We buy for municipal care homes, libraries and public halls, and need a self-driving floor cleaning robot that sweeps, scrubs and dries hard floors in one pass.
It will work among visitors, and the cleaning staff will look after it.

1. Supply 2,000 robots a year. This is a mid-priced product: purchase price and upkeep count equally.
2. Sweep at least 500 mm wide and scrub at least 340 mm. Pick up litter of 30 x 30 x 10 mm.
3. Hold 14 litres of clean water, 14 litres of waste water and 2 litres of litter.
4. Clean for 3.5 hours on a charge, and travel at 0.8 m/s or more.
5. Pass doors 700 mm wide, turn round in a 1,000 mm aisle, and park in a bay 760 mm long and high.
6. Climb ramps of 1 in 8 with a full load of water, and cross 10 mm thresholds.
7. Weigh no more than 65 kg empty.
8. Fit our docking stations: two charging pads 56 mm apart about the robot's midline; a filling coupling 105 mm to its left and a draining coupling 105 mm to its right; all centred 252 mm above the floor.
9. Stop before stairs and on touching anything. An emergency stop must cut the drives and hold the robot. Meet IEC 63327.
10. Withstand wet floors, mild detergent and daily rinsing.
11. Staff must change brushes and wiping blades, and lift out the water tanks for disinfection, without tools.
12. Provide a folding handle for guiding it, good for a 100 N pull.
13. Bidders should have their own assembly and machining, and regular suppliers of castings, forgings, extrusions, plastics, rubber, sheet metal, springs, electronics and cable looms.

**Design reasoning**

**What the buildings ask**

I budget 55 kg empty. With 14 kg of water that is 69 kg, or 677 N. A 1 in 8 ramp takes 84 N and rolling at 2% takes 13 N, so the wheels must push 97 N. The battery is 25.6 V and 42 Ah, or 1,075 Wh; at an estimated mean of 290 W it lasts 3.7 hours.

**Four tools within 760 mm**

From the front come two side brushes, a dry roller, a litter bin, a wet roller, the drive wheels and a squeegee. The rollers are 70 mm in diameter and 384 mm long. Two scrubbing discs of 170 mm would just reach the required width. But they need 170 mm of length where the wet roller's bay takes 77 mm, and the robot would grow from about 690 to 783 mm.

The tanks stand one behind the other on a shelf, each 372 x 130 x 355 mm. Stacked tanks would free floor area, but the lower one could not come out first. The battery stands low between the wheels.

The lidar looks out of a slot 176 to 219 mm above the floor, over about 214 degrees. On the lid it would scan above seats and trolley frames.

**Driving on a floor we have just wetted**

Each wheel is a hub motor with a 170 mm tyre. The ramp needs 97 N x 0.085 m / 2 = 4.1 N m per wheel, against 6.5 rated and 17 peak. A gear motor 100 mm long, inboard of the wheel, would reach 39 mm into the battery.

Both wheel arms swing on one 15 mm shaft of 42CrMo4. At the bump stop I estimate 45 N m in it, or 45,000 / 331 = 136 MPa. Each spring is preloaded by 18 mm at about 11 N/mm. Through levers of 110 and 76 mm it carries some 290 N at the wheel before it gives. The ramp asks for friction of about 0.2, and the tyres run between the wet roller and the squeegee.

**Lifting the tools clear**

Four parallel links carry the roller deck. They start 17.5 mm below level and end 17.5 mm above it, so the deck rises 35 mm and shifts only 2.3 mm lengthwise. The squeegee's yoke swings on the suspension shaft. Each lift has a self-locking 300 N actuator; the deck, at an estimated 6.5 kg, needs about 64 N.

**Throwing litter, scrubbing and drying**

Belts of 14 to 42 teeth drive the rollers. The dry roller turns at 833 rpm, so its tips run at 3 m/s, enough to throw litter over the bin's rim at 88 mm. If the whole deck stood on the wet roller with friction of 0.4, it would need 64 N x 0.4 x 0.035 m = 0.90 N m; the drive gives 1.3. The side brushes have 0.6 N m, or 5.5 N at the bristle tips. The most loaded 6001 ball bearing of a roller takes about 410 N: 65 N of belt pull, doubled for pretension and levered 25 / 8 by the overhung pulley. Its dynamic rating is 5.1 kN.

The squeegee's blades meet about 274 mm to each side of the midline, well beyond the 192 mm that the roller wets. An 8 kPa fan draws on the waste tank, whose inlet is 537 mm up; even a hose full of water would need only 5.3 kPa. That suction puts about 1 kN on each long tank wall, so the walls have upright grooves 12 mm deep. A float ball shuts the air off before water reaches the fan.

**A top that opens in one piece**

Lid, collar and handle swing up together by 100 degrees. The top weighs an estimated 4 kg, centred about 0.23 m from the pins: 9 N m. Two bought torque hinges of 5 N m would give 10, but if they ran 20% weak, the top could fall on a hand. So they are of 7 N m each, which leaves 11 N m even then; lifting the top by the grip takes about 48 N. A paddle in the front grip releases it.

The handle turns on two 3 mm steel cranks. At the rear handle screw, 50 N x 389 mm on a section 22 mm high gives about 80 MPa, well within S355.

**Making 2,000 a year**

Brackets, chassis and frames are laser-cut and bent, which needs no dedicated tools and suits later changes. They are zinc-plated steel low down and mostly aluminium above. The plates at the roller ends are stainless. Holes that must line up are drilled or reamed after bending.

The deck hood has one section over 390 mm, so it is an aluminium extrusion. Outer covers are injection-moulded with 3 mm walls, draft and screw bosses; thermoformed skins would need those bosses glued on. The hollow tanks are rotationally moulded in HDPE, with 4 mm walls and large radii. The squeegee frame combines channel, ribs and hose spigot, which justifies a die-casting tool. Blades are die-cut rubber.

Motors, actuators, fan, pumps, valves, battery, computer, sensors, hinges and bearings are bought. We make three circuit boards.

**Power, stop and leads**

A contactor feeds all drives. The stop button's two contacts hold it in; when they open, the wheels' spring brakes close while the computer stays on. The left cover's switch does the same before a hand reaches the rollers.

A loom runs along each side frame to the board box. Leads pass sheet metal through grommets, with slack to the arms, deck and top. A 32 mm hose joins squeegee and waste tank.

**Building and upkeep**

The chassis receives the running gear first, then the deck, base covers, shelf, frames and electronics. Shells hang in slots; screws from inside lock the front and side ones, and the top's hinge screws lock the rear one. Tanks and the finished top follow; battery, brushes, squeegee, bin and side covers go on last. The battery drops out on a tray with four screws.

For a roller change, the magnetic left cover comes off, the bin draws out and two thumb screws free the end plate. Side brushes have thumb screws, and two star knobs free the squeegee.

**Check against the list**

1. Volume: suits these processes. Price and upkeep: not costed; both must be before release.
2. Widths: met, 592 mm swept and 384 mm scrubbed. Litter: to be tested; it passes under a 14 mm edge, then edge-on up a 15.5 mm chute. Drying: to be tested; the air flow at the squeegee must be worked out first.
3. Water: missed in use. Each tank holds 14 litres to the brim, but filling stops at 12.6 litres and work at 10 litres of waste, to protect the fan. Both tanks must grow to take 14 litres below their switches; the parking bay leaves about 70 mm in length and height for this. Litter: missed; the bin between the rollers holds 1.3 litres. It must grow by about 25 mm from front to rear, which pushes the wet roller and wheels back.
4. Run time: not shown. The 3.7 hours rest on an estimated draw and a new battery, and 6% of ageing uses up the margin; the draw must be measured and the battery enlarged to suit. Speed: met, 1.0 m/s.
5. Met: 598 mm over the soft blade tips, about 875 mm to turn round, about 690 mm long and high.
6. Ramp: torque met with raised tools, 4.1 of 6.5 N m; the drag of lowered ones must be added, and wet grip tested. The computer raises the tools at its top edge, which stands up to 11 mm above the line between castor and drive wheels; the ledge under the litter bin hangs only 8.5 mm up. Threshold: to be tested. With the tools raised, the lowest rigid parts are the side covers, 17 mm up, but the 75 mm castor needs a push of nearly its own load, and the tyres a friction of 40 / 75 = 0.53 at the edge. If a run-up doesn't carry them over, both must grow.
7. Mass: met on the 55 kg estimate, to be weighed.
8. Dock: met, with pads 28 mm to each side of the midline, filling 105 mm to its left and draining 105 mm to its right, all 252 mm up.
9. Stairs: to be tested. The upper camera sees an edge at 2 m; braking at 1 m/s² takes 0.5 m. Touch: missed at flanks and rear, where only the sensors watch; the contact strip covers the nose. Such strips must also cover both flanks, the tail and the squeegee's protruding ends; the side covers and the squeegee then need plugs. The model that follows has neither these strips nor the larger tanks and litter bin yet, and it can't be released without them. Emergency stop: the circuit cuts the drives; whether the brakes hold a full robot on the ramp, at 84 N x 0.085 m / 2 = 3.6 N m per wheel, is to be tested. IEC 63327: to be tested.
10. Corrosion and rinsing: to be tested, above all on the plated arms near the wet floor.
11. Brushes: met; thumb screws free them all. Blades: met; the squeegee comes off by hand, and so do its bands, which would need a hexagon key with plain screws. They have two wing screws and six flat thumb screws, like those of the side brushes; wing screws in the middle of the rear band would stick out behind the tail. Tanks: missed; they lift straight out, but their hoses and switch leads must first be pulled off. The drain's joint lies 350 mm down behind the tank and the dump hose's under the shelf, so both need couplings that part from above.
12. Handle: to be tested. The cranks see about 80 MPa at 100 N, but each stop screw and its bracket take 50 x 425 / 17 = 1,250 N. After an emergency stop the brakes hold, so the robot can't be pushed; a hand release for them must be added.
13. Suppliers: met; every process is within that range.

design.py (build123d, millimetres) builds the pieces and their assembly, and ends with product, the parts list, where each made piece names the folder of its shop programs. Its other words: bodies: what moves as one, the first standing still; joins: how the copies of a body hold; joints: a tree, each at 0 in the pose drawn; stops: copies that meet at the end of a range; loops: pins that close a linkage; couples: gears, screws, belts and cables; rolls: how it runs on the floor; springs: their two ends; cables: drawn only; order: each copy with the way it comes from, and how far; show: about six seconds of the product at work; along: threaded on before the wire is fixed; bends: pressed aside as the other moves; carries: the load of its use; yearly: how many are made in a year; spec: the ratings, loads, sizes and flows of such a product; drives: what moves each axis; tools: tool points with their payload. Part 1 of 6:

FILE: design.py
"""It faces -y; +x is its left side; the floor is z = 0."""

import math
from functools import cache

from build123d import *


# ---------------------------------------------------------------- skin
WALL = 3  # all large mouldings
SEAM = 0.6  # gap between two panels
WAIST_Y = 30  # widest section, and the seam between front shell and side panels
REAR_SEAM_Y = 200
TAIL_SEAM_Y = 256  # between base cover and tail cover
NOSE_SEAM_Y = -164
# A plan: front y, half width, rear y, then how full its front (across, along) and its rear (across, along) are.
SKIRT_PLAN = (-301, 249, 341, 2, 7.8, 2.9, 5.2)
CREASE_PLAN = (-298, 247, 339, 2, 7.8, 2.9, 5.2)
SHOULDER_PLAN = (-264, 237, 334, 2.1, 5.8, 2.9, 5.2)
HIP_PLAN = (-262, 238, 330, 2.7, 4.1, 3, 5.2)  # grey shell at its foot, with the rear bulge
BACK_PLAN = (-262, 238, 286, 2.7, 4.1, 3.2, 4.2)  # the same without the bulge
NECK_PLAN = (-234, 220, 276, 2.4, 4, 3.8, 6)
COLLAR_PLAN = (-227, 213, 269, 2, 3.8, 3.8, 6)
LID_PLAN = (-190, 181, 268, 2.2, 3.3, 4, 10)
SKIRT_Z, LIP_Z, BAND_Z = 30, 62, 131  # foot of the base, lip over the bumper, top of the side covers
CREASE_Z, SIDE_CREASE_Z, SHOULDER_Z = 133, 157, 160
SLOT_Z, SLOT_TOP_Z = 176, 219  # lidar slot
SLOT_APEX_Y, SLOT_SWEEP, SLOT_R = -138, 17, 18
HIP_Z, HIP_BEND, CHIN_Z, CHIN_IN = 187, (-90, 5), 254, 12  # foot of the grey shell, and the chamfer over the slot
RIM_Z, RIM_BEND, RIM_SLOPE, RIM_IN = 611, (-107, -37), 0.43, 6  # top edge of the grey shell
BULGE_Z, BROW, BROW_H = (274, 344), 8, 60  # the crease of the rear bulge, and where its shoulder has run out
COLLAR_Z, HANDLE_Z, LID_Z = 616, 617, 616.6
HANDLE_GAP, HANDLE_SEAM_Y = 3, 8  # a fine seam crosses each arm of the handle
HANDLE_PIVOT = (198, 645)  # y, z
LID_TILT = 4.3
LID_TOP = Plane((0, 42, 669), (1, 0, 0), (0, -math.sin(math.radians(LID_TILT)), math.cos(math.radians(LID_TILT))))
STATIONS = 36  # steps of a rail round each half of the body


def step(t):
    """A smooth rise from 0 at t = 0 to 1 at t = 1."""
    t = min(max(t, 0), 1)
    return t * t * (3 - 2 * t)


def mix(a, b, t):
    return a + (b - a) * t


@cache
def reach(plan, angle, taper=0.0):
    """Distance from the body's upright axis to a plan, at an angle from straight ahead."""
    front, side, rear, *powers = plan
    across, along = abs(math.sin(math.radians(angle))), math.cos(math.radians(angle))
    length, p, q = (WAIST_Y - front, *powers[:2]) if along > 0 else (rear - WAIST_Y, *powers[2:])
    low, high = 0, 500
    while high - low > 1e-7:
        r = (low + high) / 2
        outside = (r * across / (side - taper * r * abs(along))) ** p + (r * abs(along) / length) ** q > 1
        low, high = (low, r) if outside else (r, high)
    return low


def slant(plan, angle):
    """How much longer a step is along the radius than square to the plan."""
    return math.hypot(1, (reach(plan, angle + 1) - reach(plan, angle - 1)) / math.radians(2) / reach(plan, angle))


def spot(angle, r, z=0):
    return Vector(r * math.sin(math.radians(angle)), WAIST_Y - r * math.cos(math.radians(angle)), z)


def inward(points, depth, stretch):
    """A section (radius, height), listed from below, moved inward by a depth; its ends keep their height."""
    ways = [Vector((b[0] - a[0]) / stretch, b[1] - a[1]).normalized() for a, b in zip(points, points[1:])]
    moved = []
    for k, (r, z) in enumerate(points):
        if k in (0, len(ways)):
            moved.append((r - depth * stretch / abs(ways[min(k, len(ways) - 1)].Y), z))
        else:
            mitre = (ways[k - 1] + ways[k]) / (1 + ways[k - 1].dot(ways[k]))
            moved.append((r - depth * stretch * mitre.Y, z + depth * mitre.X))
    return moved


@cache
def skin(section, depth=0.0):
    """The solid inside a skin, or inside a surface that lies a depth under it.
    A section gives, for an angle, its plan, its points (radius, height) and the points between which it is one smooth curve."""
    halves = []
    for start in (-90, 90):
        columns = []
        for k in range(STATIONS + 1):
            angle = start + 180 * k / STATIONS
            plan, points, smooth = section(angle)
            columns.append([spot(angle, r, z) for r, z in inward(points, depth, slant(plan, angle))])
        halves.append([Edge.make_spline(list(rail), parameters=list(range(STATIONS + 1))) for rail in zip(*columns)])
    rails = [Wire(pair) for pair in zip(*halves)]
    runs = [rails[k:k + 2] for k in range(len(rails) - 1) if not smooth[0] <= k < smooth[-1]]
    runs += [rails[a:b + 1] for a, b in zip(smooth, smooth[1:]) if b > a]
    faces = [face for run in runs for face in Shell.make_loft(run, ruled=len(run) == 2).faces()]
    return Solid(Shell([Face(rails[0]), *faces, Face(rails[-1])])).fix()


def foot_z(y):
    return mix(SLOT_TOP_Z, HIP_Z, step((y - HIP_BEND[0]) / (HIP_BEND[1] - HIP_BEND[0])))


def rim_z(y):
    start, end = RIM_BEND
    return RIM_Z - RIM_SLOPE * ((start + end) / 2 - y if y < start else max(end - y, 0) ** 2 / (2 * (end - start)))


def shell_reach(angle, z):
    """The grey wall leans in toward the top. At the rear it stands out nearly upright to a crease, and a hollow shoulder leads back from there."""
    (crease, end), taper, aft = BULGE_Z, 0.012, max(90 - abs(angle - 180), 0)
    shoulder = 1 - math.sin(math.pi / 2 * min(max((z - crease) / (end - crease), 0), 1))
    t = (z - HIP_Z - 0.85 * shoulder * step((aft - 30) / 22) * (min(z, crease) - HIP_Z)) / (RIM_Z - HIP_Z)
    foot = mix(reach(HIP_PLAN, angle, taper), reach(BACK_PLAN, angle, taper), (1 - shoulder) * step(aft / 45))
    return mix(foot, reach(NECK_PLAN, angle, taper), t)


def chin(angle):
    """Foot of the grey shell: radius and height of its lower edge, and the height of the crease above."""
    y = spot(angle, reach(HIP_PLAN, angle)).Y
    crease = mix(HIP_Z + 3, CHIN_Z, step((HIP_BEND[1] - y) / 80))
    tuck = CHIN_IN * step((HIP_BEND[1] - y) / 70) * mix(0.8, 1, step(-y / 250))
    return shell_reach(angle, crease) - tuck * slant(HIP_PLAN, angle), foot_z(y), crease


def shell_section(angle):
    edge, foot, low = chin(angle)
    y = spot(angle, reach(NECK_PLAN, angle)).Y
    top = rim_z(y)
    high = top - mix(7, 14, step(-y / 200))
    brow = BROW * (1 - step(abs(angle) / 50))
    heights = [mix(low, BULGE_Z[0], k / 3) for k in range(3)] + [mix(BULGE_Z[0], high, k / 18) for k in range(19)]
    wall = [(shell_reach(angle, z) + brow * step((z - high) / BROW_H / 1.5 + 0.67) * 1.35, z) for z in heights]
    under = (mix(wall[0][0], edge, 1.2), min(mix(low, foot, 1.2), foot - 6))
    over = (mix(wall[-1][0], shell_reach(angle, top) - RIM_IN * slant(NECK_PLAN, angle), 1.6), mix(high, top, 1.6))
    return HIP_PLAN, [(under[0], HIP_Z - 20), under, *wall, over, (over[0], RIM_Z + 20)], (2, 5, 23)


def base_section(angle):
    y = spot(angle, reach(CREASE_PLAN, angle)).Y
    aft = step((y + 100) / 60)
    edge, foot, _ = chin(angle)
    crease = (reach(CREASE_PLAN, angle), mix(CREASE_Z, SIDE_CREASE_Z, aft))
    shoulder = (mix(reach(SHOULDER_PLAN, angle), mix(crease[0], edge, 0.45), aft), mix(SHOULDER_Z, mix(crease[1], foot, 0.45), aft))
    over = (mix(shoulder[0], edge, 1.25), mix(shoulder[1], foot, 1.25))
    skirt = reach(SKIRT_PLAN, angle)
    return CREASE_PLAN, [(skirt + 2.4, SKIRT_Z - 10), (skirt + 1.6, LIP_Z), (skirt - 0.4, LIP_Z + 4), crease, shoulder, over, (over[0] - 2, SLOT_TOP_Z + 30)], (0, 0)


def collar_section(angle):
    top = rim_z(spot(angle, reach(NECK_PLAN, angle)).Y)
    upper = reach(COLLAR_PLAN, angle)
    lean = max((shell_reach(angle, top) - RIM_IN * slant(NECK_PLAN, angle) - 0.5 - upper) / (COLLAR_Z - top + 15), 0.025)
    return COLLAR_PLAN, [(upper + lean * (COLLAR_Z - z), z) for z in (520, COLLAR_Z + 10)], (0, 0)


def lid_height(y):
    """Height of the lid's edge, and of the handle's crown beside it."""
    return 677 - (y - 220) ** 2 / 4700


def handle_section(angle):
    outer, inner = reach(COLLAR_PLAN, angle) + 0.5, min(reach(LID_PLAN, angle), reach(COLLAR_PLAN, angle) - 30)
    crown = lid_height(spot(angle, inner).Y) - 5
    turns = [math.radians(t) for t in range(8, 81, 12)]
    arch = [(inner + (outer - inner) * math.cos(t), HANDLE_Z + (crown - HANDLE_Z) * math.sin(t)) for t in turns]
    return COLLAR_PLAN, [(outer + 1, HANDLE_Z - 10), *arch, (inner - 8, crown + 1.5), (inner - 9, 700)], (0, 8)


def opening_section(angle):
    """The room for the lid inside the handle."""
    r = reach(LID_PLAN, angle) if abs(angle) <= 90 else reach((*LID_PLAN[:2], 420, *LID_PLAN[3:]), angle)
    r += HANDLE_GAP * slant(LID_PLAN, angle)
    return LID_PLAN, [(r - 0.8, 590), (r + 1.5, 710)], (0, 0)


def lid_section(angle):
    """In the lid's own frame, whose top is z = 0: a skirt, then a quarter ellipse that is wide at the front, and at the rear corners rolls down behind the handle's ends."""
    r = reach(LID_PLAN, angle)
    y, stretch = spot(angle, r).Y, slant(LID_PLAN, angle)
    r += 1.2 * math.cos(math.radians(angle)) - 0.8
    fore, aft, corner = step(-(y + 60) / 130), step((y - 175) / 85), step(abs(angle - 180) / 35)
    drop = 9 + 9 * fore + mix(10, 32, corner) * aft
    wide = (14 + 26 * fore + mix(9, 29, corner) * aft) * stretch
    curve = [(r - wide * (1 - math.cos(t)), drop * (math.sin(t) - 1) + 0.5) for t in (math.radians(t) for t in range(4, 85, 10))]
    return LID_PLAN, [(r + 1.2, -80), *curve, (curve[-1][0] - 8, 20)], (1, 9)


def across(edges, half=400):
    """A side view (y, z), drawn right through the body."""
    return Solid.extrude(Face(Wire(edges)).moved(Pos(-half, 0, 0)), (2 * half, 0, 0))


def side_line(*points):
    return [Edge.make_line((0, *a), (0, *b)) for a, b in zip(points, points[1:])]


def below_foot(lift=0.0, fall=0.0):
    """All that lies below the grey shell's lower edge; with a fall, that edge has draft toward the waist."""
    (start, end), high, low = HIP_BEND, SLOT_TOP_Z + lift, HIP_Z + lift
    bend = Edge.make_bezier(*((0, mix(start, end, k / 3), z) for k, z in enumerate((high, high, low, low))))
    return across([bend, *side_line((end, low), (400, low), (400, -50), (-400, -50), (-400, high + fall), (start, high))])


def below_rim(lift=0.0):
    """All that lies below the grey shell's top edge."""
    start, end = RIM_BEND
    bend = Edge.make_bezier(*((0, y, z + lift) for y, z in ((start, rim_z(start)), ((start + end) / 2, RIM_Z), (end, RIM_Z))))
    return across([bend, *side_line((end, RIM_Z + lift), (400, RIM_Z + lift), (400, 100), (-400, 100), (-400, rim_z(-400) + lift), (start, rim_z(start) + lift))])


def box(x, y, z):
    """A block between two values on each axis."""
    (x0, x1), (y0, y1), (z0, z1) = sorted(x), sorted(y), sorted(z)
    return Solid.make_box(x1 - x0, y1 - y0, z1 - z0, Plane((x0, y0, z0)))


ALL = (-500, 900)


def slot(grow=0.0):
    """The lidar's slot: all ahead of a V, with a round foot."""
    floor, r = SLOT_Z - grow, SLOT_R + grow
    with BuildPart(mode=Mode.PRIVATE) as half:
        with BuildSketch(Plane.YZ) as view:
            Polygon((-400, floor), (grow, floor), (grow + 3, floor + 90), (-400, floor + 90), align=None)
            fillet(view.vertices().sort_by_distance((grow, floor, 0))[0], r)
        extrude(amount=400, both=True)
    left, right = (Pos(0, SLOT_APEX_Y) * Rot(0, 0, side * SLOT_SWEEP) * half.part for side in (1, -1))
    return left + right


# ---------------------------------------------------------------- outside details
SIDES = (1, -1)
STRIP_ANGLES, STRIP_W, STRIP_SEAT = (13.4, 39.2), 10, 1.5  # light strips on the nose's chamfer
NOSE_FACE = Plane((0, -283, 147), (1, 0, 0), (0, -0.62, 0.785))  # seat of the camera window
NOSE_WINDOW = (98, 34, 2)
LENSES = ((-36, 9), (-21, 9), (8, 19), (32, 9))  # place across the window, diameter
BUMPER_Z, BUMPER_END_Y, BUMPER_OUT = (33, 59), -172, 10
TAPE_Z, TAPE_T, TAPE_LEAD = (40, 50), 1.5, (70, 45, 5)  # tape switch under the bumper; x, z and size of its lead's hole
COVER_X, COVER_END_Y, COVER_STEP_Y = 247, 241, 184  # side covers
FLAP_Y, FLAP_Z, FLAP_SCREW_Y, FLAP_SCREW_Z = (159, 243), (9, 36), (178, 207, 235), 26  # red side skirts
EYE_Z, EYE_FLOOR_Y, EYE_SIZE = 506, -236, (88, 18)  # recess of the upper depth camera
EYE_TILT = 32  # downward: its 58 degrees take in the floor from 0.3 m ahead of the castor, and a stair's edge 2 m away
HORN_Z, HORN_D, HORN_SEAT_Y = 449, 40, -238  # ultrasonic horn
WALL_SENSOR, WALL_YAW, WALL_PITCH = (228.5, 127, 392), 24, 18  # the side sensor looks forward and up, out of a frame that is half sunk and half raised
WALL_WINDOW, WALL_FRAME, FRAME_WALL = (18, 25), (27, 37), 2.5
HATCH, HATCH_SIZE, HATCH_GAP, SERVICE_X = (118, 239), (98, 90), 1, 216
HATCH_HINGE, HATCH_OPEN = Pos(230.5, 85, HATCH[1]) * Rot(0, -2.3, 0), 90  # its axis leans with the wall
HATCH_PIN, HATCH_LUG, PUSH_LATCH = (3, 10), (9, 5), (152, 230)
GRIP_X, GRIP_Z, GRIP_R, GRIP_BACK_Y = (70, 66), (552, 583), 9, -185  # window in the collar: half width at its sill and top, their heights; back of the pocket
PADDLE_X, PADDLE_Z, PADDLE_IN, PADDLE_ARROW = 65, 564.5, 5.5, (14, 570, 577)  # half width, lower edge, depth behind the collar's face
NOTCH_X, NOTCH_DEPTH = 80, 2  # finger notch under the handle
SCREEN_AT, SCREEN, GLASS_T = -53, (180, 106), 2  # on the lid: along it from its origin
SCREEN_WINDOW, DISPLAY, DISPLAY_T = (157, 89), (165, 100), 6  # the 7 inch module lies under the window
BUTTON_X, BUTTON_AT, STOP_WELL, MODE_WELL, WELL_FLOOR = 63.5, 50, (48, 4), (39, 1.5), 2.6
RING_AT, RING_D, RING_TOP_D, RING_H, RING_HOLE = 107, 71, 56, 9, 58
LID_FLAP_AT, LID_FLAP = 161, (62, 26)

# ---------------------------------------------------------------- chassis and frame
T2, T3, T4, T5 = 2, 3, 4, 5  # sheet; each bends at a radius of its thickness
CHASSIS_Z, POST_D, POST_H = 160, 15, 57
CHASSIS_TOP = CHASSIS_Z + T3
SHELF_Z = CHASSIS_TOP + POST_H
SHELF_TOP = SHELF_Z + T5
FRAME_X, FRAME_TOP, TOP_Z = 192, 598, 604  # inner face and top of the side frames, underside of the top plate
TOP_FACE = TOP_Z + T4
POST_X, POST_Y, STRUT_Y = 180, (0, 68, 236), -104  # the strut takes the castor's thrust up into the shelf
BAY_X, BAY_WALL_Y, BAY_FEET_Y, TRAY_Z = 127, (67, 236), (115, 222), 46  # inside of the battery's bay
BATTERY = ((-124, 124), (91, 236), (TRAY_Z, 217))
FRONT_TABS, REAR_TABS, TAB_X = ((-184, 285), (-158, 505)), ((270, 255), (224, 535)), 177  # y of the inner face, z
PANEL_Y, PANEL_Z, BOARD_BAR_Z = (55, 175), (330, 552), 476
HOOK_SHOULDER, HOOK_HEAD, HOOK_PLAY, HOOK_LIFT = 5.5, 8, 0.3, 9  # the grey shells hang in slots on screws with spacers, and screws at their tops lock them down
SILL_X, SILL_Y, SILL_Z = 229, (-134, 64), 118  # the chassis' side flanges
MAGNET, COVER_MAGNETS = (10, 3), ((-124, 123), (-104, 123), (56, 123), (56, 87))
COVER_SWITCH, COVER_SWITCH_SPAN = (22, 124), 11  # y, z on the left sill
TRACK_SENSORS, TRACK_HOLES = ((203, -178, 180), (192, 258, 141)), (16, 27)  # ahead of and behind each drive wheel: x, y, and the way its flange points
LIDAR_Y, LIDAR_D = -198, 70
# ---------------------------------------------------------------- running gear
WHEEL_D, WHEEL_X, AXLE_Y = 170, (185, 228), 156
AXLE_Z = WHEEL_D / 2
PIVOT_Y, SHAFT_D, SHAFT_END, PIVOT_EYE = 80, 15, 183, 13.5
CLIP_X, CLIP_GROOVE = 179.3, (12, 1.4)  # DIN 6799, size 12; the grooves lie outside all loads
ARM_X, ARM_Z, SPRING_Y, SOCKET_WAY = (136, 178), 58, 190, 33
ARM_MID = sum(ARM_X) / 2
SPRING_D, SPRING_WIRE, SPRING_COILS, SPRING_FREE = 26, 3.5, 12, 113  # 200 N of preload carry full tanks; a step lifts the wheel 21
SPRING_POST_H, TRAVEL_BOLT, BUMP_STOP = 52, 50, 11
SPRING_FITTED = CHASSIS_Z - T3 - ARM_Z - T4
CASTOR_Y, CASTOR_H, CASTOR_D, CASTOR_TRAIL, CASTOR_HOLES = -224, 100, 75, 30, (30.75, 25.75)
# ---------------------------------------------------------------- side brushes
BRUSH_X, BRUSH_Y, BRUSH_R, TUFTS = 186, -230, 110, 10
HANGER_X, HANGER_Y, HANGER_Z = 88, (-240, -196), 46
# ---------------------------------------------------------------- cleaning deck
ROLLER_D, ROLLER_L, ROLLER_Z, DRY_Y, WET_Y, DRIVE_HEX = 70, 384, 34, -108, 22, 14
DECK_X, DECK_Y, HOOD_Z, HOOD_FOOT = 195, (-149, 62), 75, 14
BAY_Y, BAY_Z, CHUTE_Y, BIN_RIM = (-69, -18), (11, 120), -84, 88  # room of the dust bin, and the chute ahead of it
HOOD_PORTS = ((-142, 68), (-80, 116), (-13, 79), (55, 68))
BELT_TEETH, SMALL_TEETH, LARGE_TEETH, BELT_PITCH, BELT_C, BELT_X = 71, 14, 42, 3, 63.08, -208  # HTD 3M
MOTOR_Z, MOTOR_PCD, MOTOR_PILOT, MOTOR_SLIDE = ROLLER_Z + BELT_C, 28, 14, 1  # a motor slides up to tighten its belt
FLAT = 0.5  # under each pulley's set screw
HOUSING_D, HOUSING_PCD = 40, 34
LINK_FRONT, LINK_RISE, LINK_RUN, LINK_GAP, DECK_LIFT = (-228, 70), 17.5, 65, 45, 35
NOZZLE_X, NOZZLE_Y = (-135, -45, 45, 135), -1
ACTUATOR_TOP, DECK_PIN, SQUEEGEE_PIN, LUG_H = 290, (0, 52, HOOD_Z + 24), (70, 263, 91), 24
# ---------------------------------------------------------------- squeegee
FRONT_ARC, REAR_ARC, SQUEEGEE_X, SQUEEGEE_Z = (296, 1244), (332, 600), 238, (20, 55)  # y at the middle, radius; end of the channel
BLADE_X, BAND_X, BLADE_TIP = 274, 268, (14, 9)  # the blades meet and shut the ends; the front one's tip is so long, and its top falls so far
BLADE_T, BLADE_H, BAND_T = 3, 52, 1.5
GUIDE, GUIDE_D, GUIDE_Z = (268, 285), 56, (67, 88)
FRONT_BAND_SCREWS, REAR_BAND_SCREWS, WING_X, BAND_SCREW_Z = (-190, -100, 100, 190), (-60, 60), 155, 38
PORT_Y, PORT_D, KNOB_X, CARRIER_Z, YOKE_Z, SWING_Y, GROMMET_X = 315, 25, 70, 59, 64, 260, 42
RUNNER, RUNNER_D, RUNNER_W, RUNNER_BOSS = (236, 318), 32, 12, (44, 66)  # the soft wheels that it rides on
LEVER, LEVER_HUB = (22, 10), 15  # a flat lever nut locks each wheel's stem, which sets the blades' height
YOKE_X = 131.5
DUCT_X, DUCT_Z, RIB_X = 15, 10, (50, 130, 210)  # ribs keep the air near the floor, and a duct lifts the water from there
# ---------------------------------------------------------------- tanks, fan, boards, lid
TANK, TANK_R, TANK_WALL, TANK_MOUTH, TANK_FEET = (372, 130, 355), 19, 4, (220, 82), 88
GROOVE_X, GROOVE_R, GROOVE_DEPTH = 56, 30, 12  # they stiffen the long walls against the fan's 8 kPa
CLEAN_Y, WASTE_Y, TANK_HIGH, TANK_LOW = -85, 153, 310, 30
BUFFER_X, BUFFER = 140, (15, 25)  # the shut top holds the tanks down with rubber buffers
FAN_AT, FAN_Z, FAN_EARS, HOSE_D = (-112, 34), SHELF_TOP + 15, (45, 42), 32
EXHAUST, EXHAUST_HOLE = (84, 68), 50  # a foam sleeve leads the fan's air out under the chassis
PUMP_AT, VALVE_AT, METER_AT, FILL_AT = (112, 8), (85, 66), (140, 52), (146, 262)
DRAIN_Y, DRAIN_FOOT = 256, (27, 10)  # the drain pump stands in line with its dock coupling
SUMP_X, DUMP_PORT, DUMP_CLIP = -142, (-158, 307, 216), (-140, 278, 540)  # the dump hose leaves the waste tank's floor, passes the rear shell and stands in a clip
WAY_D, WAY_BORE, CLIP_HOLE = 28, 22, 4.8  # for cables and tubes: holes with grommets, and holes for clips
CHASSIS_WAYS, SHELF_WAYS, TOP_WAY = ((35, 5), (188, 34), (-188, 34), (70, -100), (-70, -100)), ((40, -2), (140, 232), (-50, 262)), (0, 230)
TRUNK_CLIP, TRUNK_D, TRUNK_LEAN, LOOM_D = (-30, 237), 24, 35, 10
CONTACTOR_AT, FUSE_AT, JUNCTION_AT, DIODES_AT = (-20, -45), (-132, 254), (105, 28), (132, 256)  # the fuse hangs under the tail, beside the battery's plug
JUNCTION, GLAND_X, GLAND_Z, GLAND = (90, 56, 34), (-33, -11, 11, 33), 18, (15, 8)
BOARD_Y, BOX_X, BOX_Z, BOX_DEPTH, STANDOFF_H = -158, 128, (245, 485), 44, 8
CONTROL_AT, CLEANING_AT, COMPUTER_AT, DRIVER_AT = (60, 432), (60, 318), (-62, 436), (-62, 310)
CONTROL_BOARD, CLEANING_BOARD, LID_BOARD, BOARD_T, BOARD_INSET = (108, 80), (108, 118), (80, 66), 1.6, 5
# Sockets: the place on their board, and how far they are turned
CONTROL_SOCKETS = {"battery": (34, 32, 0), "computer": (-46, 0, 90), "lid": (-46, 20, 90), "wheel driver": (-36, -34, 0), "contactor": (-24, -34, 0), "cover switch": (-13, -34, 0), "cleaning board": (-1, -34, 0),
                   "right flank": (15, -34, 0), "water": (33, -34, 0), "nose": (47, -14, 90), "left flank": (47, 10, 90), "sonar": (47, 24, 90)}
CLEANING_SOCKETS = {"supply": (44, -8, 90), "control board": (39, 51, 180), "deck lift": (-47, 20, 90), "squeegee lift": (-47, 0, 90),
                    **{name: (32 - 16 * k, -51, 0) for k, name in enumerate(("fan", "wet roller", "dry roller", "left brush", "right brush"))},
                    **{name: (16 - 16 * k, 51, 180) for k, name in enumerate(("water pump", "drain pump", "spray valve", "fill valve"))}}
COMPUTER, USB_PORTS = (88, 76, 36), {"lidar": (-28, 19), "nose camera": (-9, 19), "rear camera": (10, 19), "upper camera": (29, 19)}  # in its underside: across, out from the plate
DRIVER, DRIVER_PORTS = (88, 106, 32), {"supply": (-28, 13), "right wheel": (-13, 13), "left wheel": (-43, 13)}  # in its right side: up, out from the plate
LID_BOARD_DEPTH, LID_TRAY_DEPTH, TRAY_WALL = 11, 40, 2.5
LID_TRAY, LID_TRAY_AT, LID_TRAY_RIM = (250, 352), (0, 35), -18
DOCK_Y, DOCK_Z, DOCK_PORT, DOCK_CUP = 313, 252, (105, 326), 34  # a socket spanner enters the cup
REAR_EYE, REAR_WINDOW = (70, 275.5, 368), (27, 35)
# ---------------------------------------------------------------- the top's hinges and latch, the handle's pivots
# Collar, handle and lid swing up as one, on two hinges whose barrels lie in the rear seam. The tanks then lift straight out.
HINGE_X, HINGE_Y, HINGE_PAD_Y, LID_OPEN = 55, 270, 277, 100
HINGE_L, HINGE_LEAF, HINGE_T, HINGE_BARREL, HINGE_HOLES = 60, 38, 4, 16, (18, 27)  # holes: along the pin, and away from it
HINGE_Z = TOP_FACE + HINGE_BARREL / 2
RAIL_T = T4
RAIL_Y, RAIL_Z = HINGE_Y - HINGE_BARREL / 2 + HINGE_T + RAIL_T, (570, 602)  # the steel rail that ties the frames and carries the hinges: its rear face
RAIL = ((FRAME_X + T2 + RAIL_T, 160), (FRAME_X + T2 + RAIL_T, 214), (95, RAIL_Y))
LATCH_PIVOT, LATCH_OPEN, LATCH_PIN = (-168, 586), 10, (4, 10)  # lifting the paddle draws its hook 4.5 forward
CATCH_Y, CATCH_Z, CATCH_BITE, HOOK_W = -169, 560, 3.5, 24  # the edge of the board plate's flange, which the hook holds on
PADDLE_ROOF, PADDLE_SEAT = LATCH_PIVOT[1] + WALL / 2, 578
LATCH_SPRING_Y, LATCH_SPRING_D, LATCH_WIRE, LATCH_COILS, LATCH_FREE = -192, 10, 1, 5, 22  # 6 to 10 N at the paddle's edge
LATCH_FITTED = TOP_Z - PADDLE_ROOF
HANDLE_OPEN, CRANK_X, CRANK_Y, CRANK_Z, STOP_R = 120, 184, (107, 172), 625, 17  # inner face of the handle's cranks, their flange; radius of the stop screws
FRICTION_WASHER, BRACKET_HALF = (20, 8.2, 1), 25
BRACKET_X, BRACKET_Z = CRANK_X - FRICTION_WASHER[2] - T3, TOP_FACE + WALL

# ---------------------------------------------------------------- screws: where each head bears, and the way it faces
UP, DOWN, LEFT, RIGHT, BACK, FRONT = (0, 0, 1), (0, 0, -1), (1, 0, 0), (-1, 0, 0), (0, 1, 0), (0, -1, 0)
PILOT, SMALL_PILOT = 3.3, 2.3  # in plastic, for thread-forming screws of 4.2 and 2.9


def seat(at, way):
    return Plane(at, z_dir=way).location


def seats(points, way, both=False):
    """Seats at points; with both, their mirror images on the right side follow."""
    return [seat((side * x, y, z), (side * way[0], *way[1:])) for side in SIDES[:1 + both] for x, y, z in points]


def ring_points(diameter, count, start=0):
    return [(diameter / 2 * math.cos(a), diameter / 2 * math.sin(a)) for a in (math.radians(start + 360 * k / count) for k in range(count))]


def corners(width, height, inset=0):
    return [(i * (width / 2 - inset), j * (height / 2 - inset)) for i in SIDES for j in SIDES]


def on_arc(arc, x, out, z, outward):
    """A seat on a squeegee arc, a distance behind it."""
    y, radius = arc
    way = Vector(x / radius, math.sqrt(1 - (x / radius) ** 2), 0)
    return seat(Vector(0, y - radius, z) + way * (radius + out), way * outward)


def on_lid(points, depth):
    return [LID_TOP.location * seat((x, y, -depth), DOWN) for x, y in points]


ROLLER_Y = (DRY_Y, WET_Y)
BRUSH_PLACES = [Pos(BRUSH_X, BRUSH_Y), Pos(-BRUSH_X, BRUSH_Y)]
LIFT_PLACES = [Pos(*DECK_PIN[:2]), Pos(*SQUEEGEE_PIN[:2])]
LINK_REAR = (LINK_FRONT[0] + LINK_RUN, LINK_FRONT[1] - LINK_RISE)
LINK_X = HANGER_X + T3 + 1  # a bush's flange lies between link and bracket
LINK_EYES = [(y, z + up) for up in (0, LINK_GAP) for y, z in (LINK_FRONT, LINK_REAR)]
BAY_SCREWS = seats([(152, y, CHASSIS_TOP) for y in (84, 125, 165)], UP, True)
TRAY_SCREWS = seats([(145, y, TRAY_Z - T3) for y in BAY_FEET_Y], DOWN, True)
BATTERY_SCREWS = seats([(90, y, TRAY_Z - T3) for y in (110, 215)], DOWN, True)
CASTOR_BRACKET_SCREWS = seats([(67, y, CHASSIS_TOP) for y in (-236, -182)], UP, True)
CASTOR_SCREWS = seats([(CASTOR_HOLES[0], CASTOR_Y + j * CASTOR_HOLES[1], CASTOR_H - 2.5) for j in SIDES], DOWN, True)
CLIFF_SCREWS = seats([(53, y, 122) for y in (-238, -222)], LEFT, True)
HANGER_SCREWS = seats([(111, y, CHASSIS_TOP) for y in (-229, -206)], UP, True)
LIDAR_SCREWS = seats([(20, LIDAR_Y + j * 20, CHASSIS_Z) for j in SIDES], DOWN, True)
CAMERA_SCREWS = seats([(22, -245, CHASSIS_TOP)], UP, True)
POST_FOOT_SCREWS = seats([(POST_X, y, CHASSIS_Z) for y in POST_Y], DOWN, True) + seats([(0, STRUT_Y, CHASSIS_Z)], DOWN)
POST_HEAD_SCREWS = seats([(POST_X, y, SHELF_TOP + T2) for y in POST_Y], UP, True)
SPRING_POST_SCREWS = seats([(ARM_MID, SPRING_Y, CHASSIS_TOP)], UP, True)
FRAME_SCREWS = seats([(178, -155, SHELF_TOP + T2)], UP, True)
BASE_SCREWS = seats([(x, y, CHASSIS_Z) for x, y in ((150, -185), (198, -160), (216, 58), (204, 246), (150, 286))], DOWN, True)
POWER_SCREWS = seats([(x + i * d, y, CHASSIS_TOP + 3) for (x, y), d in ((CONTACTOR_AT, 32), (JUNCTION_AT, 52), (DIODES_AT, 32)) for i in SIDES], UP)
FUSE_SCREWS = seats([(FUSE_AT[0] + i * 18, FUSE_AT[1], CHASSIS_TOP) for i in SIDES], UP)
TRACK_PLACES = [Plane((side * x, y, CHASSIS_Z), (side * math.cos(math.radians(way)), math.sin(math.radians(way)), 0), DOWN).location for side in SIDES for x, y, way in TRACK_SENSORS]
TRACK_SCREWS = [place * Pos(x, 0, 3) for place in TRACK_PLACES for x in TRACK_HOLES]
COVER_SWITCH_SCREWS = seats([(SILL_X + 3, COVER_SWITCH[0] + j * COVER_SWITCH_SPAN, COVER_SWITCH[1]) for j in SIDES], LEFT)
BRUSH_MOTOR_SCREWS = [place * seat((x, y, HANGER_Z), DOWN) for place in BRUSH_PLACES for x, y in ring_points(MOTOR_PCD, 4, 45)]
LINK_SCREWS = seats([(HANGER_X + T3 + 6, y, z) for y, z in LINK_EYES], LEFT, True)
LINK_BRACKET_SCREWS = seats([(x, -141, HOOD_Z + T3) for x in (52, 72)], UP, True)
LUG_HOLES = (17, 31)
LUG_SCREWS, LUG_NUTS = (seats([(x + d, y, z - LUG_H + T3) for d in LUG_HOLES], UP) for x, y, z in (DECK_PIN, SQUEEGEE_PIN))
LUG_STUDS = [place * Pos(0, 0, -2 * T3) for place in LUG_NUTS]
MAST_SCREWS = [place * seat((19, j * 28, SHELF_TOP + T3), UP) for place in LIFT_PLACES for j in SIDES]
DRIVE_PLATE_SCREWS = seats([(-DECK_X - T3, y, z) for y, z in HOOD_PORTS], RIGHT)
THUMB_SCREWS = seats([(DECK_X + T3, y, z) for y, z in HOOD_PORTS[::3]], LEFT)
HOUSING_SCREWS = seats([(DECK_X + T3, y + u, ROLLER_Z + v) for y in ROLLER_Y for u, v in ring_points(HOUSING_PCD, 3, 90)], LEFT, True)
ROLLER_MOTOR_SCREWS = seats([(-DECK_X - T3, y + u, MOTOR_Z + v) for y in ROLLER_Y for u, v in ring_points(MOTOR_PCD, 4)], RIGHT)
BELT_COVER_EARS = ((28, 0), (27, BELT_C + 6))  # to each side of the roller's axis, and above it
BELT_COVER_SCREWS = seats([(-DECK_X - T3 - 2, y + j * u, ROLLER_Z + v) for y in ROLLER_Y for u, v in BELT_COVER_EARS for j in SIDES], RIGHT)
FRONT_BLADE_SCREWS = [on_arc(FRONT_ARC, x, -BLADE_T - BAND_T, BAND_SCREW_Z, -1) for x in FRONT_BAND_SCREWS]
REAR_BLADE_SCREWS = [on_arc(REAR_ARC, x, BLADE_T + BAND_T, BAND_SCREW_Z, 1) for x in REAR_BAND_SCREWS]
WING_SCREWS = [on_arc(REAR_ARC, side * WING_X, BLADE_T + BAND_T, BAND_SCREW_Z, 1) for side in SIDES]
SWING_SCREWS = seats([(x, SWING_Y, CARRIER_Z + T3 + 6) for x in (0, GROMMET_X, -GROMMET_X)], UP)
KNOBS = seats([(KNOB_X, PORT_Y, CARRIER_Z + T3)], UP, True)
GUIDE_SCREWS = seats([(*GUIDE, GUIDE_Z[0] - 1 + 12)], UP, True)
FLAP_SCREWS = seats([(COVER_X + BLADE_T + BAND_T, y, FLAP_SCREW_Z) for y in FLAP_SCREW_Y], LEFT, True)
FRONT_HOOKS, FRONT_SCREWS = (seats([(TAB_X, y, z)], BACK, True) for y, z in FRONT_TABS)
REAR_HOOKS = seats([(TAB_X, y, z) for y, z in REAR_TABS], FRONT, True)
PANEL_HOOKS, PANEL_SCREWS = (seats([(FRAME_X, y, z) for y in PANEL_Y], RIGHT, True) for z in PANEL_Z)
HOOKS = FRONT_HOOKS + REAR_HOOKS + PANEL_HOOKS
HOOK_SCREWS = [place * Pos(0, 0, HOOK_PLAY) for place in HOOKS]
SERVICE_SCREWS = seats([(SERVICE_X - T2, HATCH[0] + u, HATCH[1] + v) for u, v in corners(116, 68)], RIGHT)
EYE_SCREWS = seats([(57, -224, EYE_Z)], BACK, True)
DOCK_SCREWS = seats([(72, DOCK_Y, DOCK_Z)], FRONT, True)
DUMP_CLIP_SCREWS = seats([Vector(DUMP_CLIP) + (0, 3, 0)], BACK)
RAIL_SCREWS = seats([(RAIL[0][0], y, sum(RAIL_Z) / 2) for y in (171, 196)], LEFT, True)
COLLAR_SCREWS = seats([(x, y, TOP_FACE + WALL) for x, y in ((112, -173), (171, -20), (171, 140))], UP, True)
BRACKET_SCREWS = seats([(162, HANDLE_PIVOT[0] + j * 15, BRACKET_Z + T3) for j in SIDES], UP, True)
HANDLE_SCREWS = seats([(197, y, CRANK_Z - T3) for y in (115, 162)], DOWN, True)
PIVOT_BOLTS = seats([(CRANK_X, *HANDLE_PIVOT)], RIGHT, True)
STOP_SCREWS = seats([(CRANK_X, HANDLE_PIVOT[0] + STOP_R * math.sin(math.radians(HANDLE_OPEN / 2)), HANDLE_PIVOT[1] - STOP_R * math.cos(math.radians(HANDLE_OPEN / 2)))], RIGHT, True)
LID_HINGE_SCREWS = seats([(HINGE_X + i * HINGE_HOLES[0], HINGE_PAD_Y, HINGE_Z - HINGE_HOLES[1]) for i in SIDES], BACK, True)
LID_LEAF_SCREWS = seats([(HINGE_X + i * HINGE_HOLES[0], HINGE_Y - HINGE_HOLES[1], TOP_Z) for i in SIDES], DOWN, True)
GRIP_SCREWS = seats([(76.5, y, TOP_FACE) for y in (-199, -187)], UP, True)
SPRING_SCREWS = seats([(0, LATCH_SPRING_Y, TOP_Z)], DOWN)  # its head centres the latch's spring
TRAY_FOOT_SCREWS = seats([(110, y, TOP_FACE + TRAY_WALL) for y in (-55, 188)], UP, True)
LID_TRAY_POINTS = [(side * 80, y) for side in SIDES for y in (-124, 20, 148)]
LID_TRAY_SCREWS = on_lid(LID_TRAY_POINTS, LID_TRAY_DEPTH)
LID_BOARD_POINTS = [(x, RING_AT + y) for x, y in corners(*LID_BOARD, BOARD_INSET)]
LID_BOARD_SCREWS = on_lid(LID_BOARD_POINTS, LID_BOARD_DEPTH + BOARD_T)
BUFFERS = seats([(BUFFER_X, y, TOP_Z) for y in (CLEAN_Y, WASTE_Y)], DOWN, True)
RAIL_WAY = (Vector(RAIL[1]) - Vector(RAIL[2])).normalized()
LOOM_CLIP = Plane((-mix(RAIL[2][0], RAIL[1][0], 0.25), mix(RAIL[2][1], RAIL[1][1], 0.25), sum(RAIL_Z) / 2), UP, (-RAIL_WAY.Y, -RAIL_WAY.X, 0)).offset(RAIL_T).location
CLIPS = seats([(FRAME_X + T2, *TRUNK_CLIP)], LEFT, True)
FAN_FEET = [(FAN_AT[0] + i * FAN_EARS[0], FAN_AT[1] + j * FAN_EARS[1]) for i in SIDES for j in SIDES]
FAN_SCREWS = seats([(x, y, FAN_Z + 3) for x, y in FAN_FEET], UP)
WATER_SCREWS = seats([(x + i * d, y, SHELF_TOP + 3) for (x, y), d in ((PUMP_AT, 46), (VALVE_AT, 22), (METER_AT, 20), (FILL_AT, 22)) for i in SIDES] + [(DRAIN_FOOT[0] - DOCK_PORT[0], DRAIN_Y + j * DRAIN_FOOT[1], SHELF_TOP + 3) for j in SIDES], UP)
BOARD_PLATE_SCREWS = seats([(128, -178, SHELF_TOP + T2)], UP, True)
BOARD_BAR_SCREWS = seats([(TAB_X, BOARD_Y - T2, BOARD_BAR_Z)], FRONT, True)
STANDOFFS = seats([(at[0] + u, BOARD_Y + T2, at[1] + v) for at, size in ((CONTROL_AT, CONTROL_BOARD), (CLEANING_AT, CLEANING_BOARD)) for u, v in corners(*size, BOARD_INSET)], FRONT)
BOARD_SCREWS = [place * Pos(0, 0, STANDOFF_H + BOARD_T) for place in STANDOFFS]
UNIT_SCREWS = seats([(x + u, BOARD_Y - 3, z + v) for (x, z), size in ((COMPUTER_AT, (100, 70)), (DRIVER_AT, (100, 100))) for u, v in corners(*size)], FRONT)
BOX_SCREWS = seats([(BOX_X + 8, BOARD_Y - TRAY_WALL, z) for z in (BOX_Z[0] + 70, BOX_Z[1] - 25)], FRONT, True)


def behind(places, grip):
    """The seats of nuts, on the far side of what screws pass through."""
    return [place * seat((0, 0, -grip), DOWN) for place in places]


CLINCH_HOLE, SMALL_CLINCH_HOLE, PIVOT_HOLE = 6.4, 5.4, 6.2  # for M5 and M4 self-clinching nuts; for an M6 thread under its shoulder
CLINCH_NUTS = {  # M5, by the sheet that holds them
    "Left bay wall": behind(BAY_SCREWS[:3] + TRAY_SCREWS[:2], 2 * T3),
    "Right bay wall": behind(BAY_SCREWS[3:] + TRAY_SCREWS[2:], 2 * T3),
    "Castor bracket": behind(CASTOR_BRACKET_SCREWS, 2 * T3),
    "Left hanger": behind(HANGER_SCREWS[:2], 2 * T3),
    "Right hanger": behind(HANGER_SCREWS[2:], 2 * T3),
    "Board plate": behind(BOARD_BAR_SCREWS, 2 * T2),
    "Left frame": behind(RAIL_SCREWS[:2], RAIL_T + T2),
    "Right frame": behind(RAIL_SCREWS[2:], RAIL_T + T2),
    "Top plate": behind(COLLAR_SCREWS, WALL + T4) + behind(BRACKET_SCREWS, T3 + WALL + T4) + behind(TRAY_FOOT_SCREWS, TRAY_WALL + T4),
}
SMALL_CLINCH_NUTS = behind(UNIT_SCREWS, 3 + T2) + behind(BOX_SCREWS, TRAY_WALL + T2)


def rod(diameter, start, end, end_diameter=None):
    """A cylinder, or a cone, between two points."""
    way = Vector(end) - Vector(start)
    plane = Plane(start, z_dir=way)
    return Solid.make_cylinder(diameter / 2, way.length, plane) if end_diameter is None else Solid.make_cone(diameter / 2, end_diameter / 2, way.length, plane)


def bores(places, diameter, depth=12, start=-0.5):
    """Holes under screw heads. A hole of a thread's own diameter is tapped."""
    return [place * rod(diameter, (0, 0, -start), (0, 0, -depth)) for place in places]


def bosses(places, under, length, diameter=8.4):
    """Moulded bosses with draft, that start a distance under screw heads."""
    return [place * rod(diameter, (0, 0, -under), (0, 0, -under - length), diameter + length / 50) for place in places]


def pilots(places, under, length, diameter=PILOT):
    return [place * rod(diameter, (0, 0, 0.2 - under), (0, 0, -under - length), diameter - length / 55) for place in places]


def flange(start, end, out, up, length, t):
    """A right-angle bend and its leg, on a sheet's edge. start, end: that edge on the inner face; the leg's tip lies a length up from it."""
    start, along, out, up = Vector(start), Vector(end) - Vector(start), Vector(out), Vector(up)
    at = lambda a, b: start + out * a + up * b
    mid = math.sqrt(0.5)
    leg = [at(2 * t, t), at(2 * t, length), at(t, length), at(t, t)] if length > t else [at(2 * t, t), at(t, t)]
    edges = [Edge.make_line(at(0, 0), at(0, -t)), Edge.make_three_point_arc(at(0, -t), at(2 * t * mid, t - 2 * t * mid), at(2 * t, t)),
             *(Edge.make_line(a, b) for a, b in zip(leg, leg[1:])), Edge.make_three_point_arc(at(t, t), at(t * mid, t - t * mid), at(0, 0))]
    return Solid.extrude(Face(Wire(edges)), along)


def outline(points, radius=0, both=False):
    """A flat outline with rounded corners; with both, the points are one half of it."""
    points = [*points, *((-x, y) for x, y in points[::-1] if x)] if both else points
    turning = sum(a[0] * b[1] - a[1] * b[0] for a, b in zip(points, [*points[1:], points[0]]))
    face = Face(Wire.make_polygon(points if turning > 0 else points[::-1]))
    return face.fillet_2d(radius, face.vertices()) if radius else face


def oblong(width, height, radius, at=(0, 0)):
    """A rectangle with round corners; at half its height they make it a slot."""
    with BuildSketch(mode=Mode.PRIVATE) as sketch:
        with Locations(at):
            if 2 * radius < min(width, height):
                RectangleRounded(width, height, radius)
            elif width == height:
                Circle(width / 2)
            else:
                SlotOverall(max(width, height), min(width, height), rotation=90 * (height > width))
    return sketch.face()


def drafted(plane, size, radius, start, end, draft=1.5, at=(0, 0)):
    """A rounded block along a plane's normal, that narrows from start to end."""
    less = abs(end - start) * math.tan(math.radians(draft))
    ends = [plane.offset(z) * oblong(size[0] - 2 * k, size[1] - 2 * k, radius - k, at) for z, k in ((start, 0), (end, less))]
    return Solid.make_loft([face.outer_wire() for face in ends], ruled=True)


def dished(plane, size, radius, start, end, draft, blend, at=(0, 0)):
    """A drafted block whose narrow end is blended all round."""
    solid = drafted(plane, size, radius, start, end, draft, at)
    return solid.fillet(blend, min(solid.faces(), key=lambda face: abs(plane.to_local_coords(face.center()).Z - end)).edges())


def turned(points):
    """A solid of revolution about z, from its half section (radius, z)."""
    return Solid.revolve(Face(Wire.make_polygon([(r, 0, z) for r, z in points])), 360, Axis.Z)


def tube(outside, inside, start, end):
    return turned([(inside / 2, start), (outside / 2, start), (outside / 2, end), (inside / 2, end)])


def other_side(part):
    return part.mirror(Plane.YZ)


XZ = Plane((0, 0, 0), (1, 0, 0), (0, -1, 0))  # x, z, with its normal toward the front


# ================================================================ moulded covers
def shell_wall(zone, thickness=WALL):
    """The part of the grey shell that lies in a block."""
    return (skin(shell_section) & zone & below_rim()) - below_foot(fall=2.7) - skin(shell_section, thickness)


def within_shell(solids):
    """Bosses and ribs, cut back to the middle of the grey wall."""
    return [solid & skin(shell_section, WALL / 2) for solid in solids]


def blind(holes):
    """Pilot holes that end at the inside of the grey wall."""
    return [hole & skin(shell_section, WALL) for hole in holes]


def strip_prism(width, lead=0.0):
    """A light strip, seen from above; a lead, in degrees, leaves room for its gate's vestige."""
    first, last = STRIP_ANGLES[0] - lead, STRIP_ANGLES[1]
    path = [spot(a, mix(reach(CREASE_PLAN, a), reach(SHOULDER_PLAN, a), 0.36), 100) for a in (mix(first, last, k / 8) for k in range(9))]
    line = Edge.make_spline(path)
    normals = [line.tangent_at(point).cross(Vector(UP)) * (width / 2) for point in path]
    outer, inner = ([p + n * side for p, n in zip(path, normals)] for side in SIDES)
    caps = [Edge.make_three_point_arc(outer[k], path[k] + line.tangent_at(t) * (way * width / 2), inner[k]) for k, t, way in ((0, 0, -1), (-1, 1, 1))]
    return Solid.extrude(Face(Wire([Edge.make_spline(outer), caps[1], Edge.make_spline(inner), caps[0]])), (0, 0, 70))


def below_base(lift=0.0):
    """All under the base cover's lower edge, which steps up behind the nose."""
    return across(side_line((-400, SKIRT_Z + lift), (NOSE_SEAM_Y - 5 - lift, SKIRT_Z + lift), (NOSE_SEAM_Y - lift, BAND_Z + lift), (400, BAND_Z + lift), (400, -50), (-400, -50), (-400, SKIRT_Z + lift)))


def window_pad(size, top, bottom):
    """An upright prism under an oval on the nose's chamfer."""
    return Solid.extrude(NOSE_FACE.offset(top) * oblong(*size, size[1] / 2), (0, 0, -bottom))


@cache
def base_room(depth):
    return (skin(base_section, depth) & below_foot(-SEAM - depth)) - slot(depth)

@cache
def base_ring():
    ledge = skin(base_section, STRIP_SEAT)
    with BuildPart() as cover:
        add(base_room(0.0) - below_base())
        add(window_pad(NOSE_WINDOW[:2], 0, 3.5))
        add(base_room(WALL), mode=Mode.SUBTRACT)
        add([boss & base_room(WALL / 2) for boss in bosses(BASE_SCREWS, T3, 25)])
        add([hole & base_room(WALL - 0.4) for hole in pilots(BASE_SCREWS, T3, 25)], mode=Mode.SUBTRACT)
        with BuildSketch(Plane.XY.offset(SLOT_Z + 4)):  # opening for posts, wheels, battery and hose
            add(outline([(0, -118), (199, -57), (199, 92), (229, 110), (229, 188), (199, 206), (199, 250), (130, 272), (110, 312), (60, 320)], 8, both=True))
        extrude(amount=50, mode=Mode.SUBTRACT)
        add(rod(LIDAR_D + 2, (0, LIDAR_Y, SLOT_Z - 5), (0, LIDAR_Y, SLOT_Z + 1)), mode=Mode.SUBTRACT)
        add(window_pad((NOSE_WINDOW[0] - 10, NOSE_WINDOW[1] - 12), 1, 12), mode=Mode.SUBTRACT)
        for groove in (strip_prism(STRIP_W + 0.3, 0.15) - ledge, strip_prism(STRIP_W - 4)):
            add([groove, other_side(groove)], mode=Mode.SUBTRACT)
    return cover.part


@cache
def base_moulding():
    with BuildPart() as cover:
        add(base_ring())
        split(bisect_by=Plane.XZ.offset(SEAM / 2 - TAIL_SEAM_Y), keep=Keep.TOP)
    return cover.part


def make_base_cover():
    x, z, diameter = TAPE_LEAD
    with BuildPart() as cover:
        add(base_moulding())
        add(rod(diameter, (x, SKIRT_PLAN[0] - 5, z), (x, SKIRT_PLAN[0] + 15, z)), mode=Mode.SUBTRACT)
    return cover.part


def make_tail_cover():
    with BuildPart() as cover:
        add(base_ring())
        split(bisect_by=Plane.XZ.offset(-SEAM / 2 - TAIL_SEAM_Y), keep=Keep.BOTTOM)
    return cover.part


@cache
def make_left_light_strip():
    with BuildPart() as strip:
        add(strip_prism(STRIP_W) & skin(base_section, -0.5))
        add(skin(base_section, STRIP_SEAT), mode=Mode.SUBTRACT)
    return strip.part


def make_right_light_strip():
    return other_side(make_left_light_strip())


@cache
def make_led_strip():
    with BuildPart() as strip:
        add(strip_prism(STRIP_W - 5) & skin(base_section, STRIP_SEAT))
        add(skin(base_section, WALL), mode=Mode.SUBTRACT)
    return strip.part


def make_camera_window():
    with BuildPart() as window:
        with BuildSketch():
            SlotOverall(*NOSE_WINDOW[:2])
            for x, diameter in LENSES:
                with Locations((x, 0)):
                    Circle(diameter / 2, mode=Mode.SUBTRACT)
        extrude(amount=NOSE_WINDOW[2])
    return window.part


def bumper_section(angle):
    r, out = reach(SKIRT_PLAN, angle) + 2, mix(BUMPER_OUT, 4, step((abs(angle) - 36) / 14))
    lobes = [(0.25, 0), (0.8, 0.08), (1, 0.25), (0.93, 0.42), (0.8, 0.52), (0.86, 0.64), (0.8, 0.82), (0.55, 0.95), (0.15, 1)]
    return SKIRT_PLAN, [(r + out * u, mix(*BUMPER_Z, v)) for u, v in lobes], (0, 8)


def tape_channel():
    """The room in the bumper's back, over which the rubber gives and presses the tape switch."""
    return skin(base_section, -TAPE_T - 0.1) & box(ALL, ALL, (TAPE_Z[0] - 3, TAPE_Z[1] + 3))


def make_bumper():
    with BuildPart() as bumper:
        add(skin(bumper_section) & box(ALL, (-400, BUMPER_END_Y), ALL))
        add(tape_channel(), mode=Mode.SUBTRACT)
        add(skin(base_section), mode=Mode.SUBTRACT)
    return bumper.part


def make_tape_switch():
    with BuildPart() as tape:
        add(skin(base_section, -TAPE_T) & box(ALL, (-400, BUMPER_END_Y - 3), TAPE_Z))
        add(skin(base_section), mode=Mode.SUBTRACT)
    return tape.part


def side_cover_outline(inset):
    front, rear, low, high = NOSE_SEAM_Y + SEAM + inset, COVER_END_Y - inset, SKIRT_Z + inset, BAND_Z - SEAM - inset
    tab, tab_z = FLAP_Y[0] + 2 + inset, FLAP_SCREW_Z - 9 + inset
    return outline([(front - 5, low), (tab - 6, low), (tab, tab_z), (rear, tab_z), (rear, high - 16), (rear - 44, high), (front, high)], 4 - inset / 2)


MAGNET_SEATS = seats([(SILL_X, y, z) for y, z in COVER_MAGNETS], RIGHT, True)


@cache
def make_left_cover():
    with BuildPart() as cover:
        loft([Plane.YZ.offset(x) * side_cover_outline(inset) for x, inset in ((COVER_X - 9, 0), (COVER_X, 0.25))], ruled=True)
        loft([Plane.YZ.offset(x) * side_cover_outline(inset) for x, inset in ((COVER_X - 9, 2.4), (COVER_X - WALL, 2.6))], ruled=True, mode=Mode.SUBTRACT)
        add(bosses(MAGNET_SEATS[:4], 0.3, COVER_X - SILL_X - 2, MAGNET[0] + 3.6))
        add([*bores(MAGNET_SEATS[:4], MAGNET[0] + 0.1, MAGNET[1]), *pilots(MAGNET_SEATS[:4], 1, COVER_X - SILL_X - WALL - 1, MAGNET[0] - 1.5)], mode=Mode.SUBTRACT)
        add([rod(6.4, (COVER_X - 2, y, FLAP_SCREW_Z), (COVER_X - 9, y, FLAP_SCREW_Z), 6.2) for y in FLAP_SCREW_Y[:-1]])
        add(drafted(Plane.YZ, (8, 6.4), 3.2, COVER_X - 2, COVER_X - 9, 1, (FLAP_SCREW_Y[-1] + 0.8, FLAP_SCREW_Z)))
        add(pilots(FLAP_SCREWS[:3], BLADE_T + BAND_T, 9.2, SMALL_PILOT), mode=Mode.SUBTRACT)
        with BuildSketch(Plane.YZ.offset(COVER_X)):  # three chevrons, and the step ahead of the squeegee
            with Locations(*((y, 80) for y in (86, 101, 116))):
                Polygon((0, 0), (9, -11), (13, -11), (4, 0), (13, 11), (9, 11), align=None)
            add(outline([(COVER_STEP_Y - 5, FLAP_Z[1] + 2), (COVER_END_Y - 5, FLAP_Z[1] + 2), (COVER_END_Y - 5, 109), (COVER_STEP_Y + 8, 109)], 2))
        extrude(amount=-0.7, mode=Mode.SUBTRACT)
    return cover.part


def make_right_cover():
    return other_side(make_left_cover())


def make_side_skirt():
    with BuildPart() as skirt:
        with BuildSketch():
            add(oblong(FLAP_Y[1] - FLAP_Y[0], FLAP_Z[1] - FLAP_Z[0], 2, (sum(FLAP_Y) / 2, sum(FLAP_Z) / 2)))
            with Locations(*((y, FLAP_SCREW_Z) for y in FLAP_SCREW_Y)):
                Circle(1.7, mode=Mode.SUBTRACT)
        extrude(amount=BLADE_T)
    return skirt.part


def make_skirt_strip():
    with BuildPart() as strip:
        with BuildSketch():
            add(oblong(FLAP_Y[1] - FLAP_Y[0] - 6, 14, 1.5, (sum(FLAP_Y) / 2 + 2, FLAP_SCREW_Z)))
            with Locations(*((y, FLAP_SCREW_Z) for y in FLAP_SCREW_Y)):
                Circle(1.7, mode=Mode.SUBTRACT)
            with Locations(*(((a + b) / 2, FLAP_SCREW_Z) for a, b in zip(FLAP_SCREW_Y, FLAP_SCREW_Y[1:]))):
                Circle(1.25, mode=Mode.SUBTRACT)
        extrude(amount=BAND_T)
    return strip.part


def eye_recess(grow=0.0):
    """The upper camera's recess: a scoop that opens downward."""
    ends = [XZ.offset(-EYE_FLOOR_Y + out) * oblong(EYE_SIZE[0] + wider + 2 * grow, EYE_SIZE[1] + taller + 2 * grow, 4 + grow, (0, EYE_Z - taller / 2.4)) for out, wider, taller in ((-grow, -4, -5), (18, 10, 16))]
    return Solid.make_loft([face.outer_wire() for face in ends], ruled=True)


@cache
def make_front_shell():
    with BuildPart() as shell:
        add(shell_wall(box(ALL, (-400, WAIST_Y - SEAM / 2), ALL)))
        add(within_shell([eye_recess(WALL), rod(HORN_D + 7, (0, HORN_SEAT_Y, HORN_Z), (0, -250, HORN_Z), HORN_D + 7.4)]))
        add(skin(collar_section, 5) & box(ALL, ALL, (535, 700)), mode=Mode.SUBTRACT)  # a land on the rim, under the collar
        add(within_shell([*bosses(FRONT_HOOKS + FRONT_SCREWS, T2, 45), *bosses(EYE_SCREWS, 2, 25, 6.4)]))
        add(blind([*pilots(FRONT_HOOKS + FRONT_SCREWS, T2, 32), *pilots(EYE_SCREWS, 2, 18, SMALL_PILOT)]), mode=Mode.SUBTRACT)
        add([eye_recess(), rod(HORN_D, (0, HORN_SEAT_Y + 1, HORN_Z), (0, -250, HORN_Z))], mode=Mode.SUBTRACT)
        add(drafted(XZ, (EYE_SIZE[0] - 8, 11), 3, -EYE_FLOOR_Y + 1, -EYE_FLOOR_Y - 4, at=(0, EYE_Z + 2)), mode=Mode.SUBTRACT)
    return shell.part


def make_sensor_horn():
    r = HORN_D / 2 - 0.1
    with BuildPart() as horn:  # z = 0 seats behind the shell; the transducer sits in the sleeve
        add(turned([(r + 3, -1.6), (r + 3, 0), (r, 0), (r - 0.15, 6.6), (r - 1.2, 6.6), (5, 2), (5.1, -7), (6.6, -7), (6.75, 0.6), (r - 1.9, 4.5), (r - 1.75, -1.6)]))
    return horn.part


WALL_FACE = Plane(Pos(WALL_SENSOR) * Rot(0, 0, -WALL_YAW) * Rot(0, -WALL_PITCH, 0) * Plane.YZ.location)


def wall_flank(out, size, radius, at, grow, lift):
    """From the side sensor's frame to an outline that lies parallel to the wall, a distance out from it."""
    x, y, z = WALL_SENSOR
    frame = WALL_FACE.offset(lift) * oblong(*(side + 2 * grow for side in WALL_FRAME), 6 + grow)
    wide = Plane.YZ.offset(x + out) * oblong(*(side + 3 * grow for side in size), radius + grow, (y + at[0], z + at[1]))
    return Solid.make_loft([frame.outer_wire(), wide.outer_wire()], ruled=True)


def wall_scoop(depth=0.0):
    """It runs out softly ahead of the frame and above it."""
    return wall_flank(14, (74, 104), 24, (-17, 26), 0.4 + depth / 2, -depth)


def wall_pad(depth=0.0):
    """It carries the frame's foot and rear edge out of the wall."""
    return wall_flank(-22, (60, 66), 16, (8, -5), -depth * 0.7, -depth if depth else 0.5)


def hatch_prism(inset=0.0):
    return Solid.extrude(Plane.YZ.offset(SERVICE_X) * oblong(HATCH_SIZE[0] - 2 * inset, HATCH_SIZE[1] - 2 * inset, 11 - inset, HATCH), (40, 0, 0))


@cache
def side_panel():
    window = Solid.extrude(Pos(2, 0, 0) * WALL_FACE.location * oblong(*WALL_WINDOW, 1), (-7, 0, 0))
    with BuildPart() as panel:
        add(shell_wall(box((0, 400), (WAIST_Y + SEAM / 2, REAR_SEAM_Y - SEAM / 2), ALL)))
        add([wall_pad() - skin(shell_section, WALL / 2), *within_shell([wall_scoop(FRAME_WALL), *bosses(PANEL_HOOKS[:2] + PANEL_SCREWS[:2], T2, 45)])])
        add([wall_scoop(), wall_pad(FRAME_WALL), window, *blind(pilots(PANEL_HOOKS[:2] + PANEL_SCREWS[:2], T2, 34))], mode=Mode.SUBTRACT)
    return panel.part
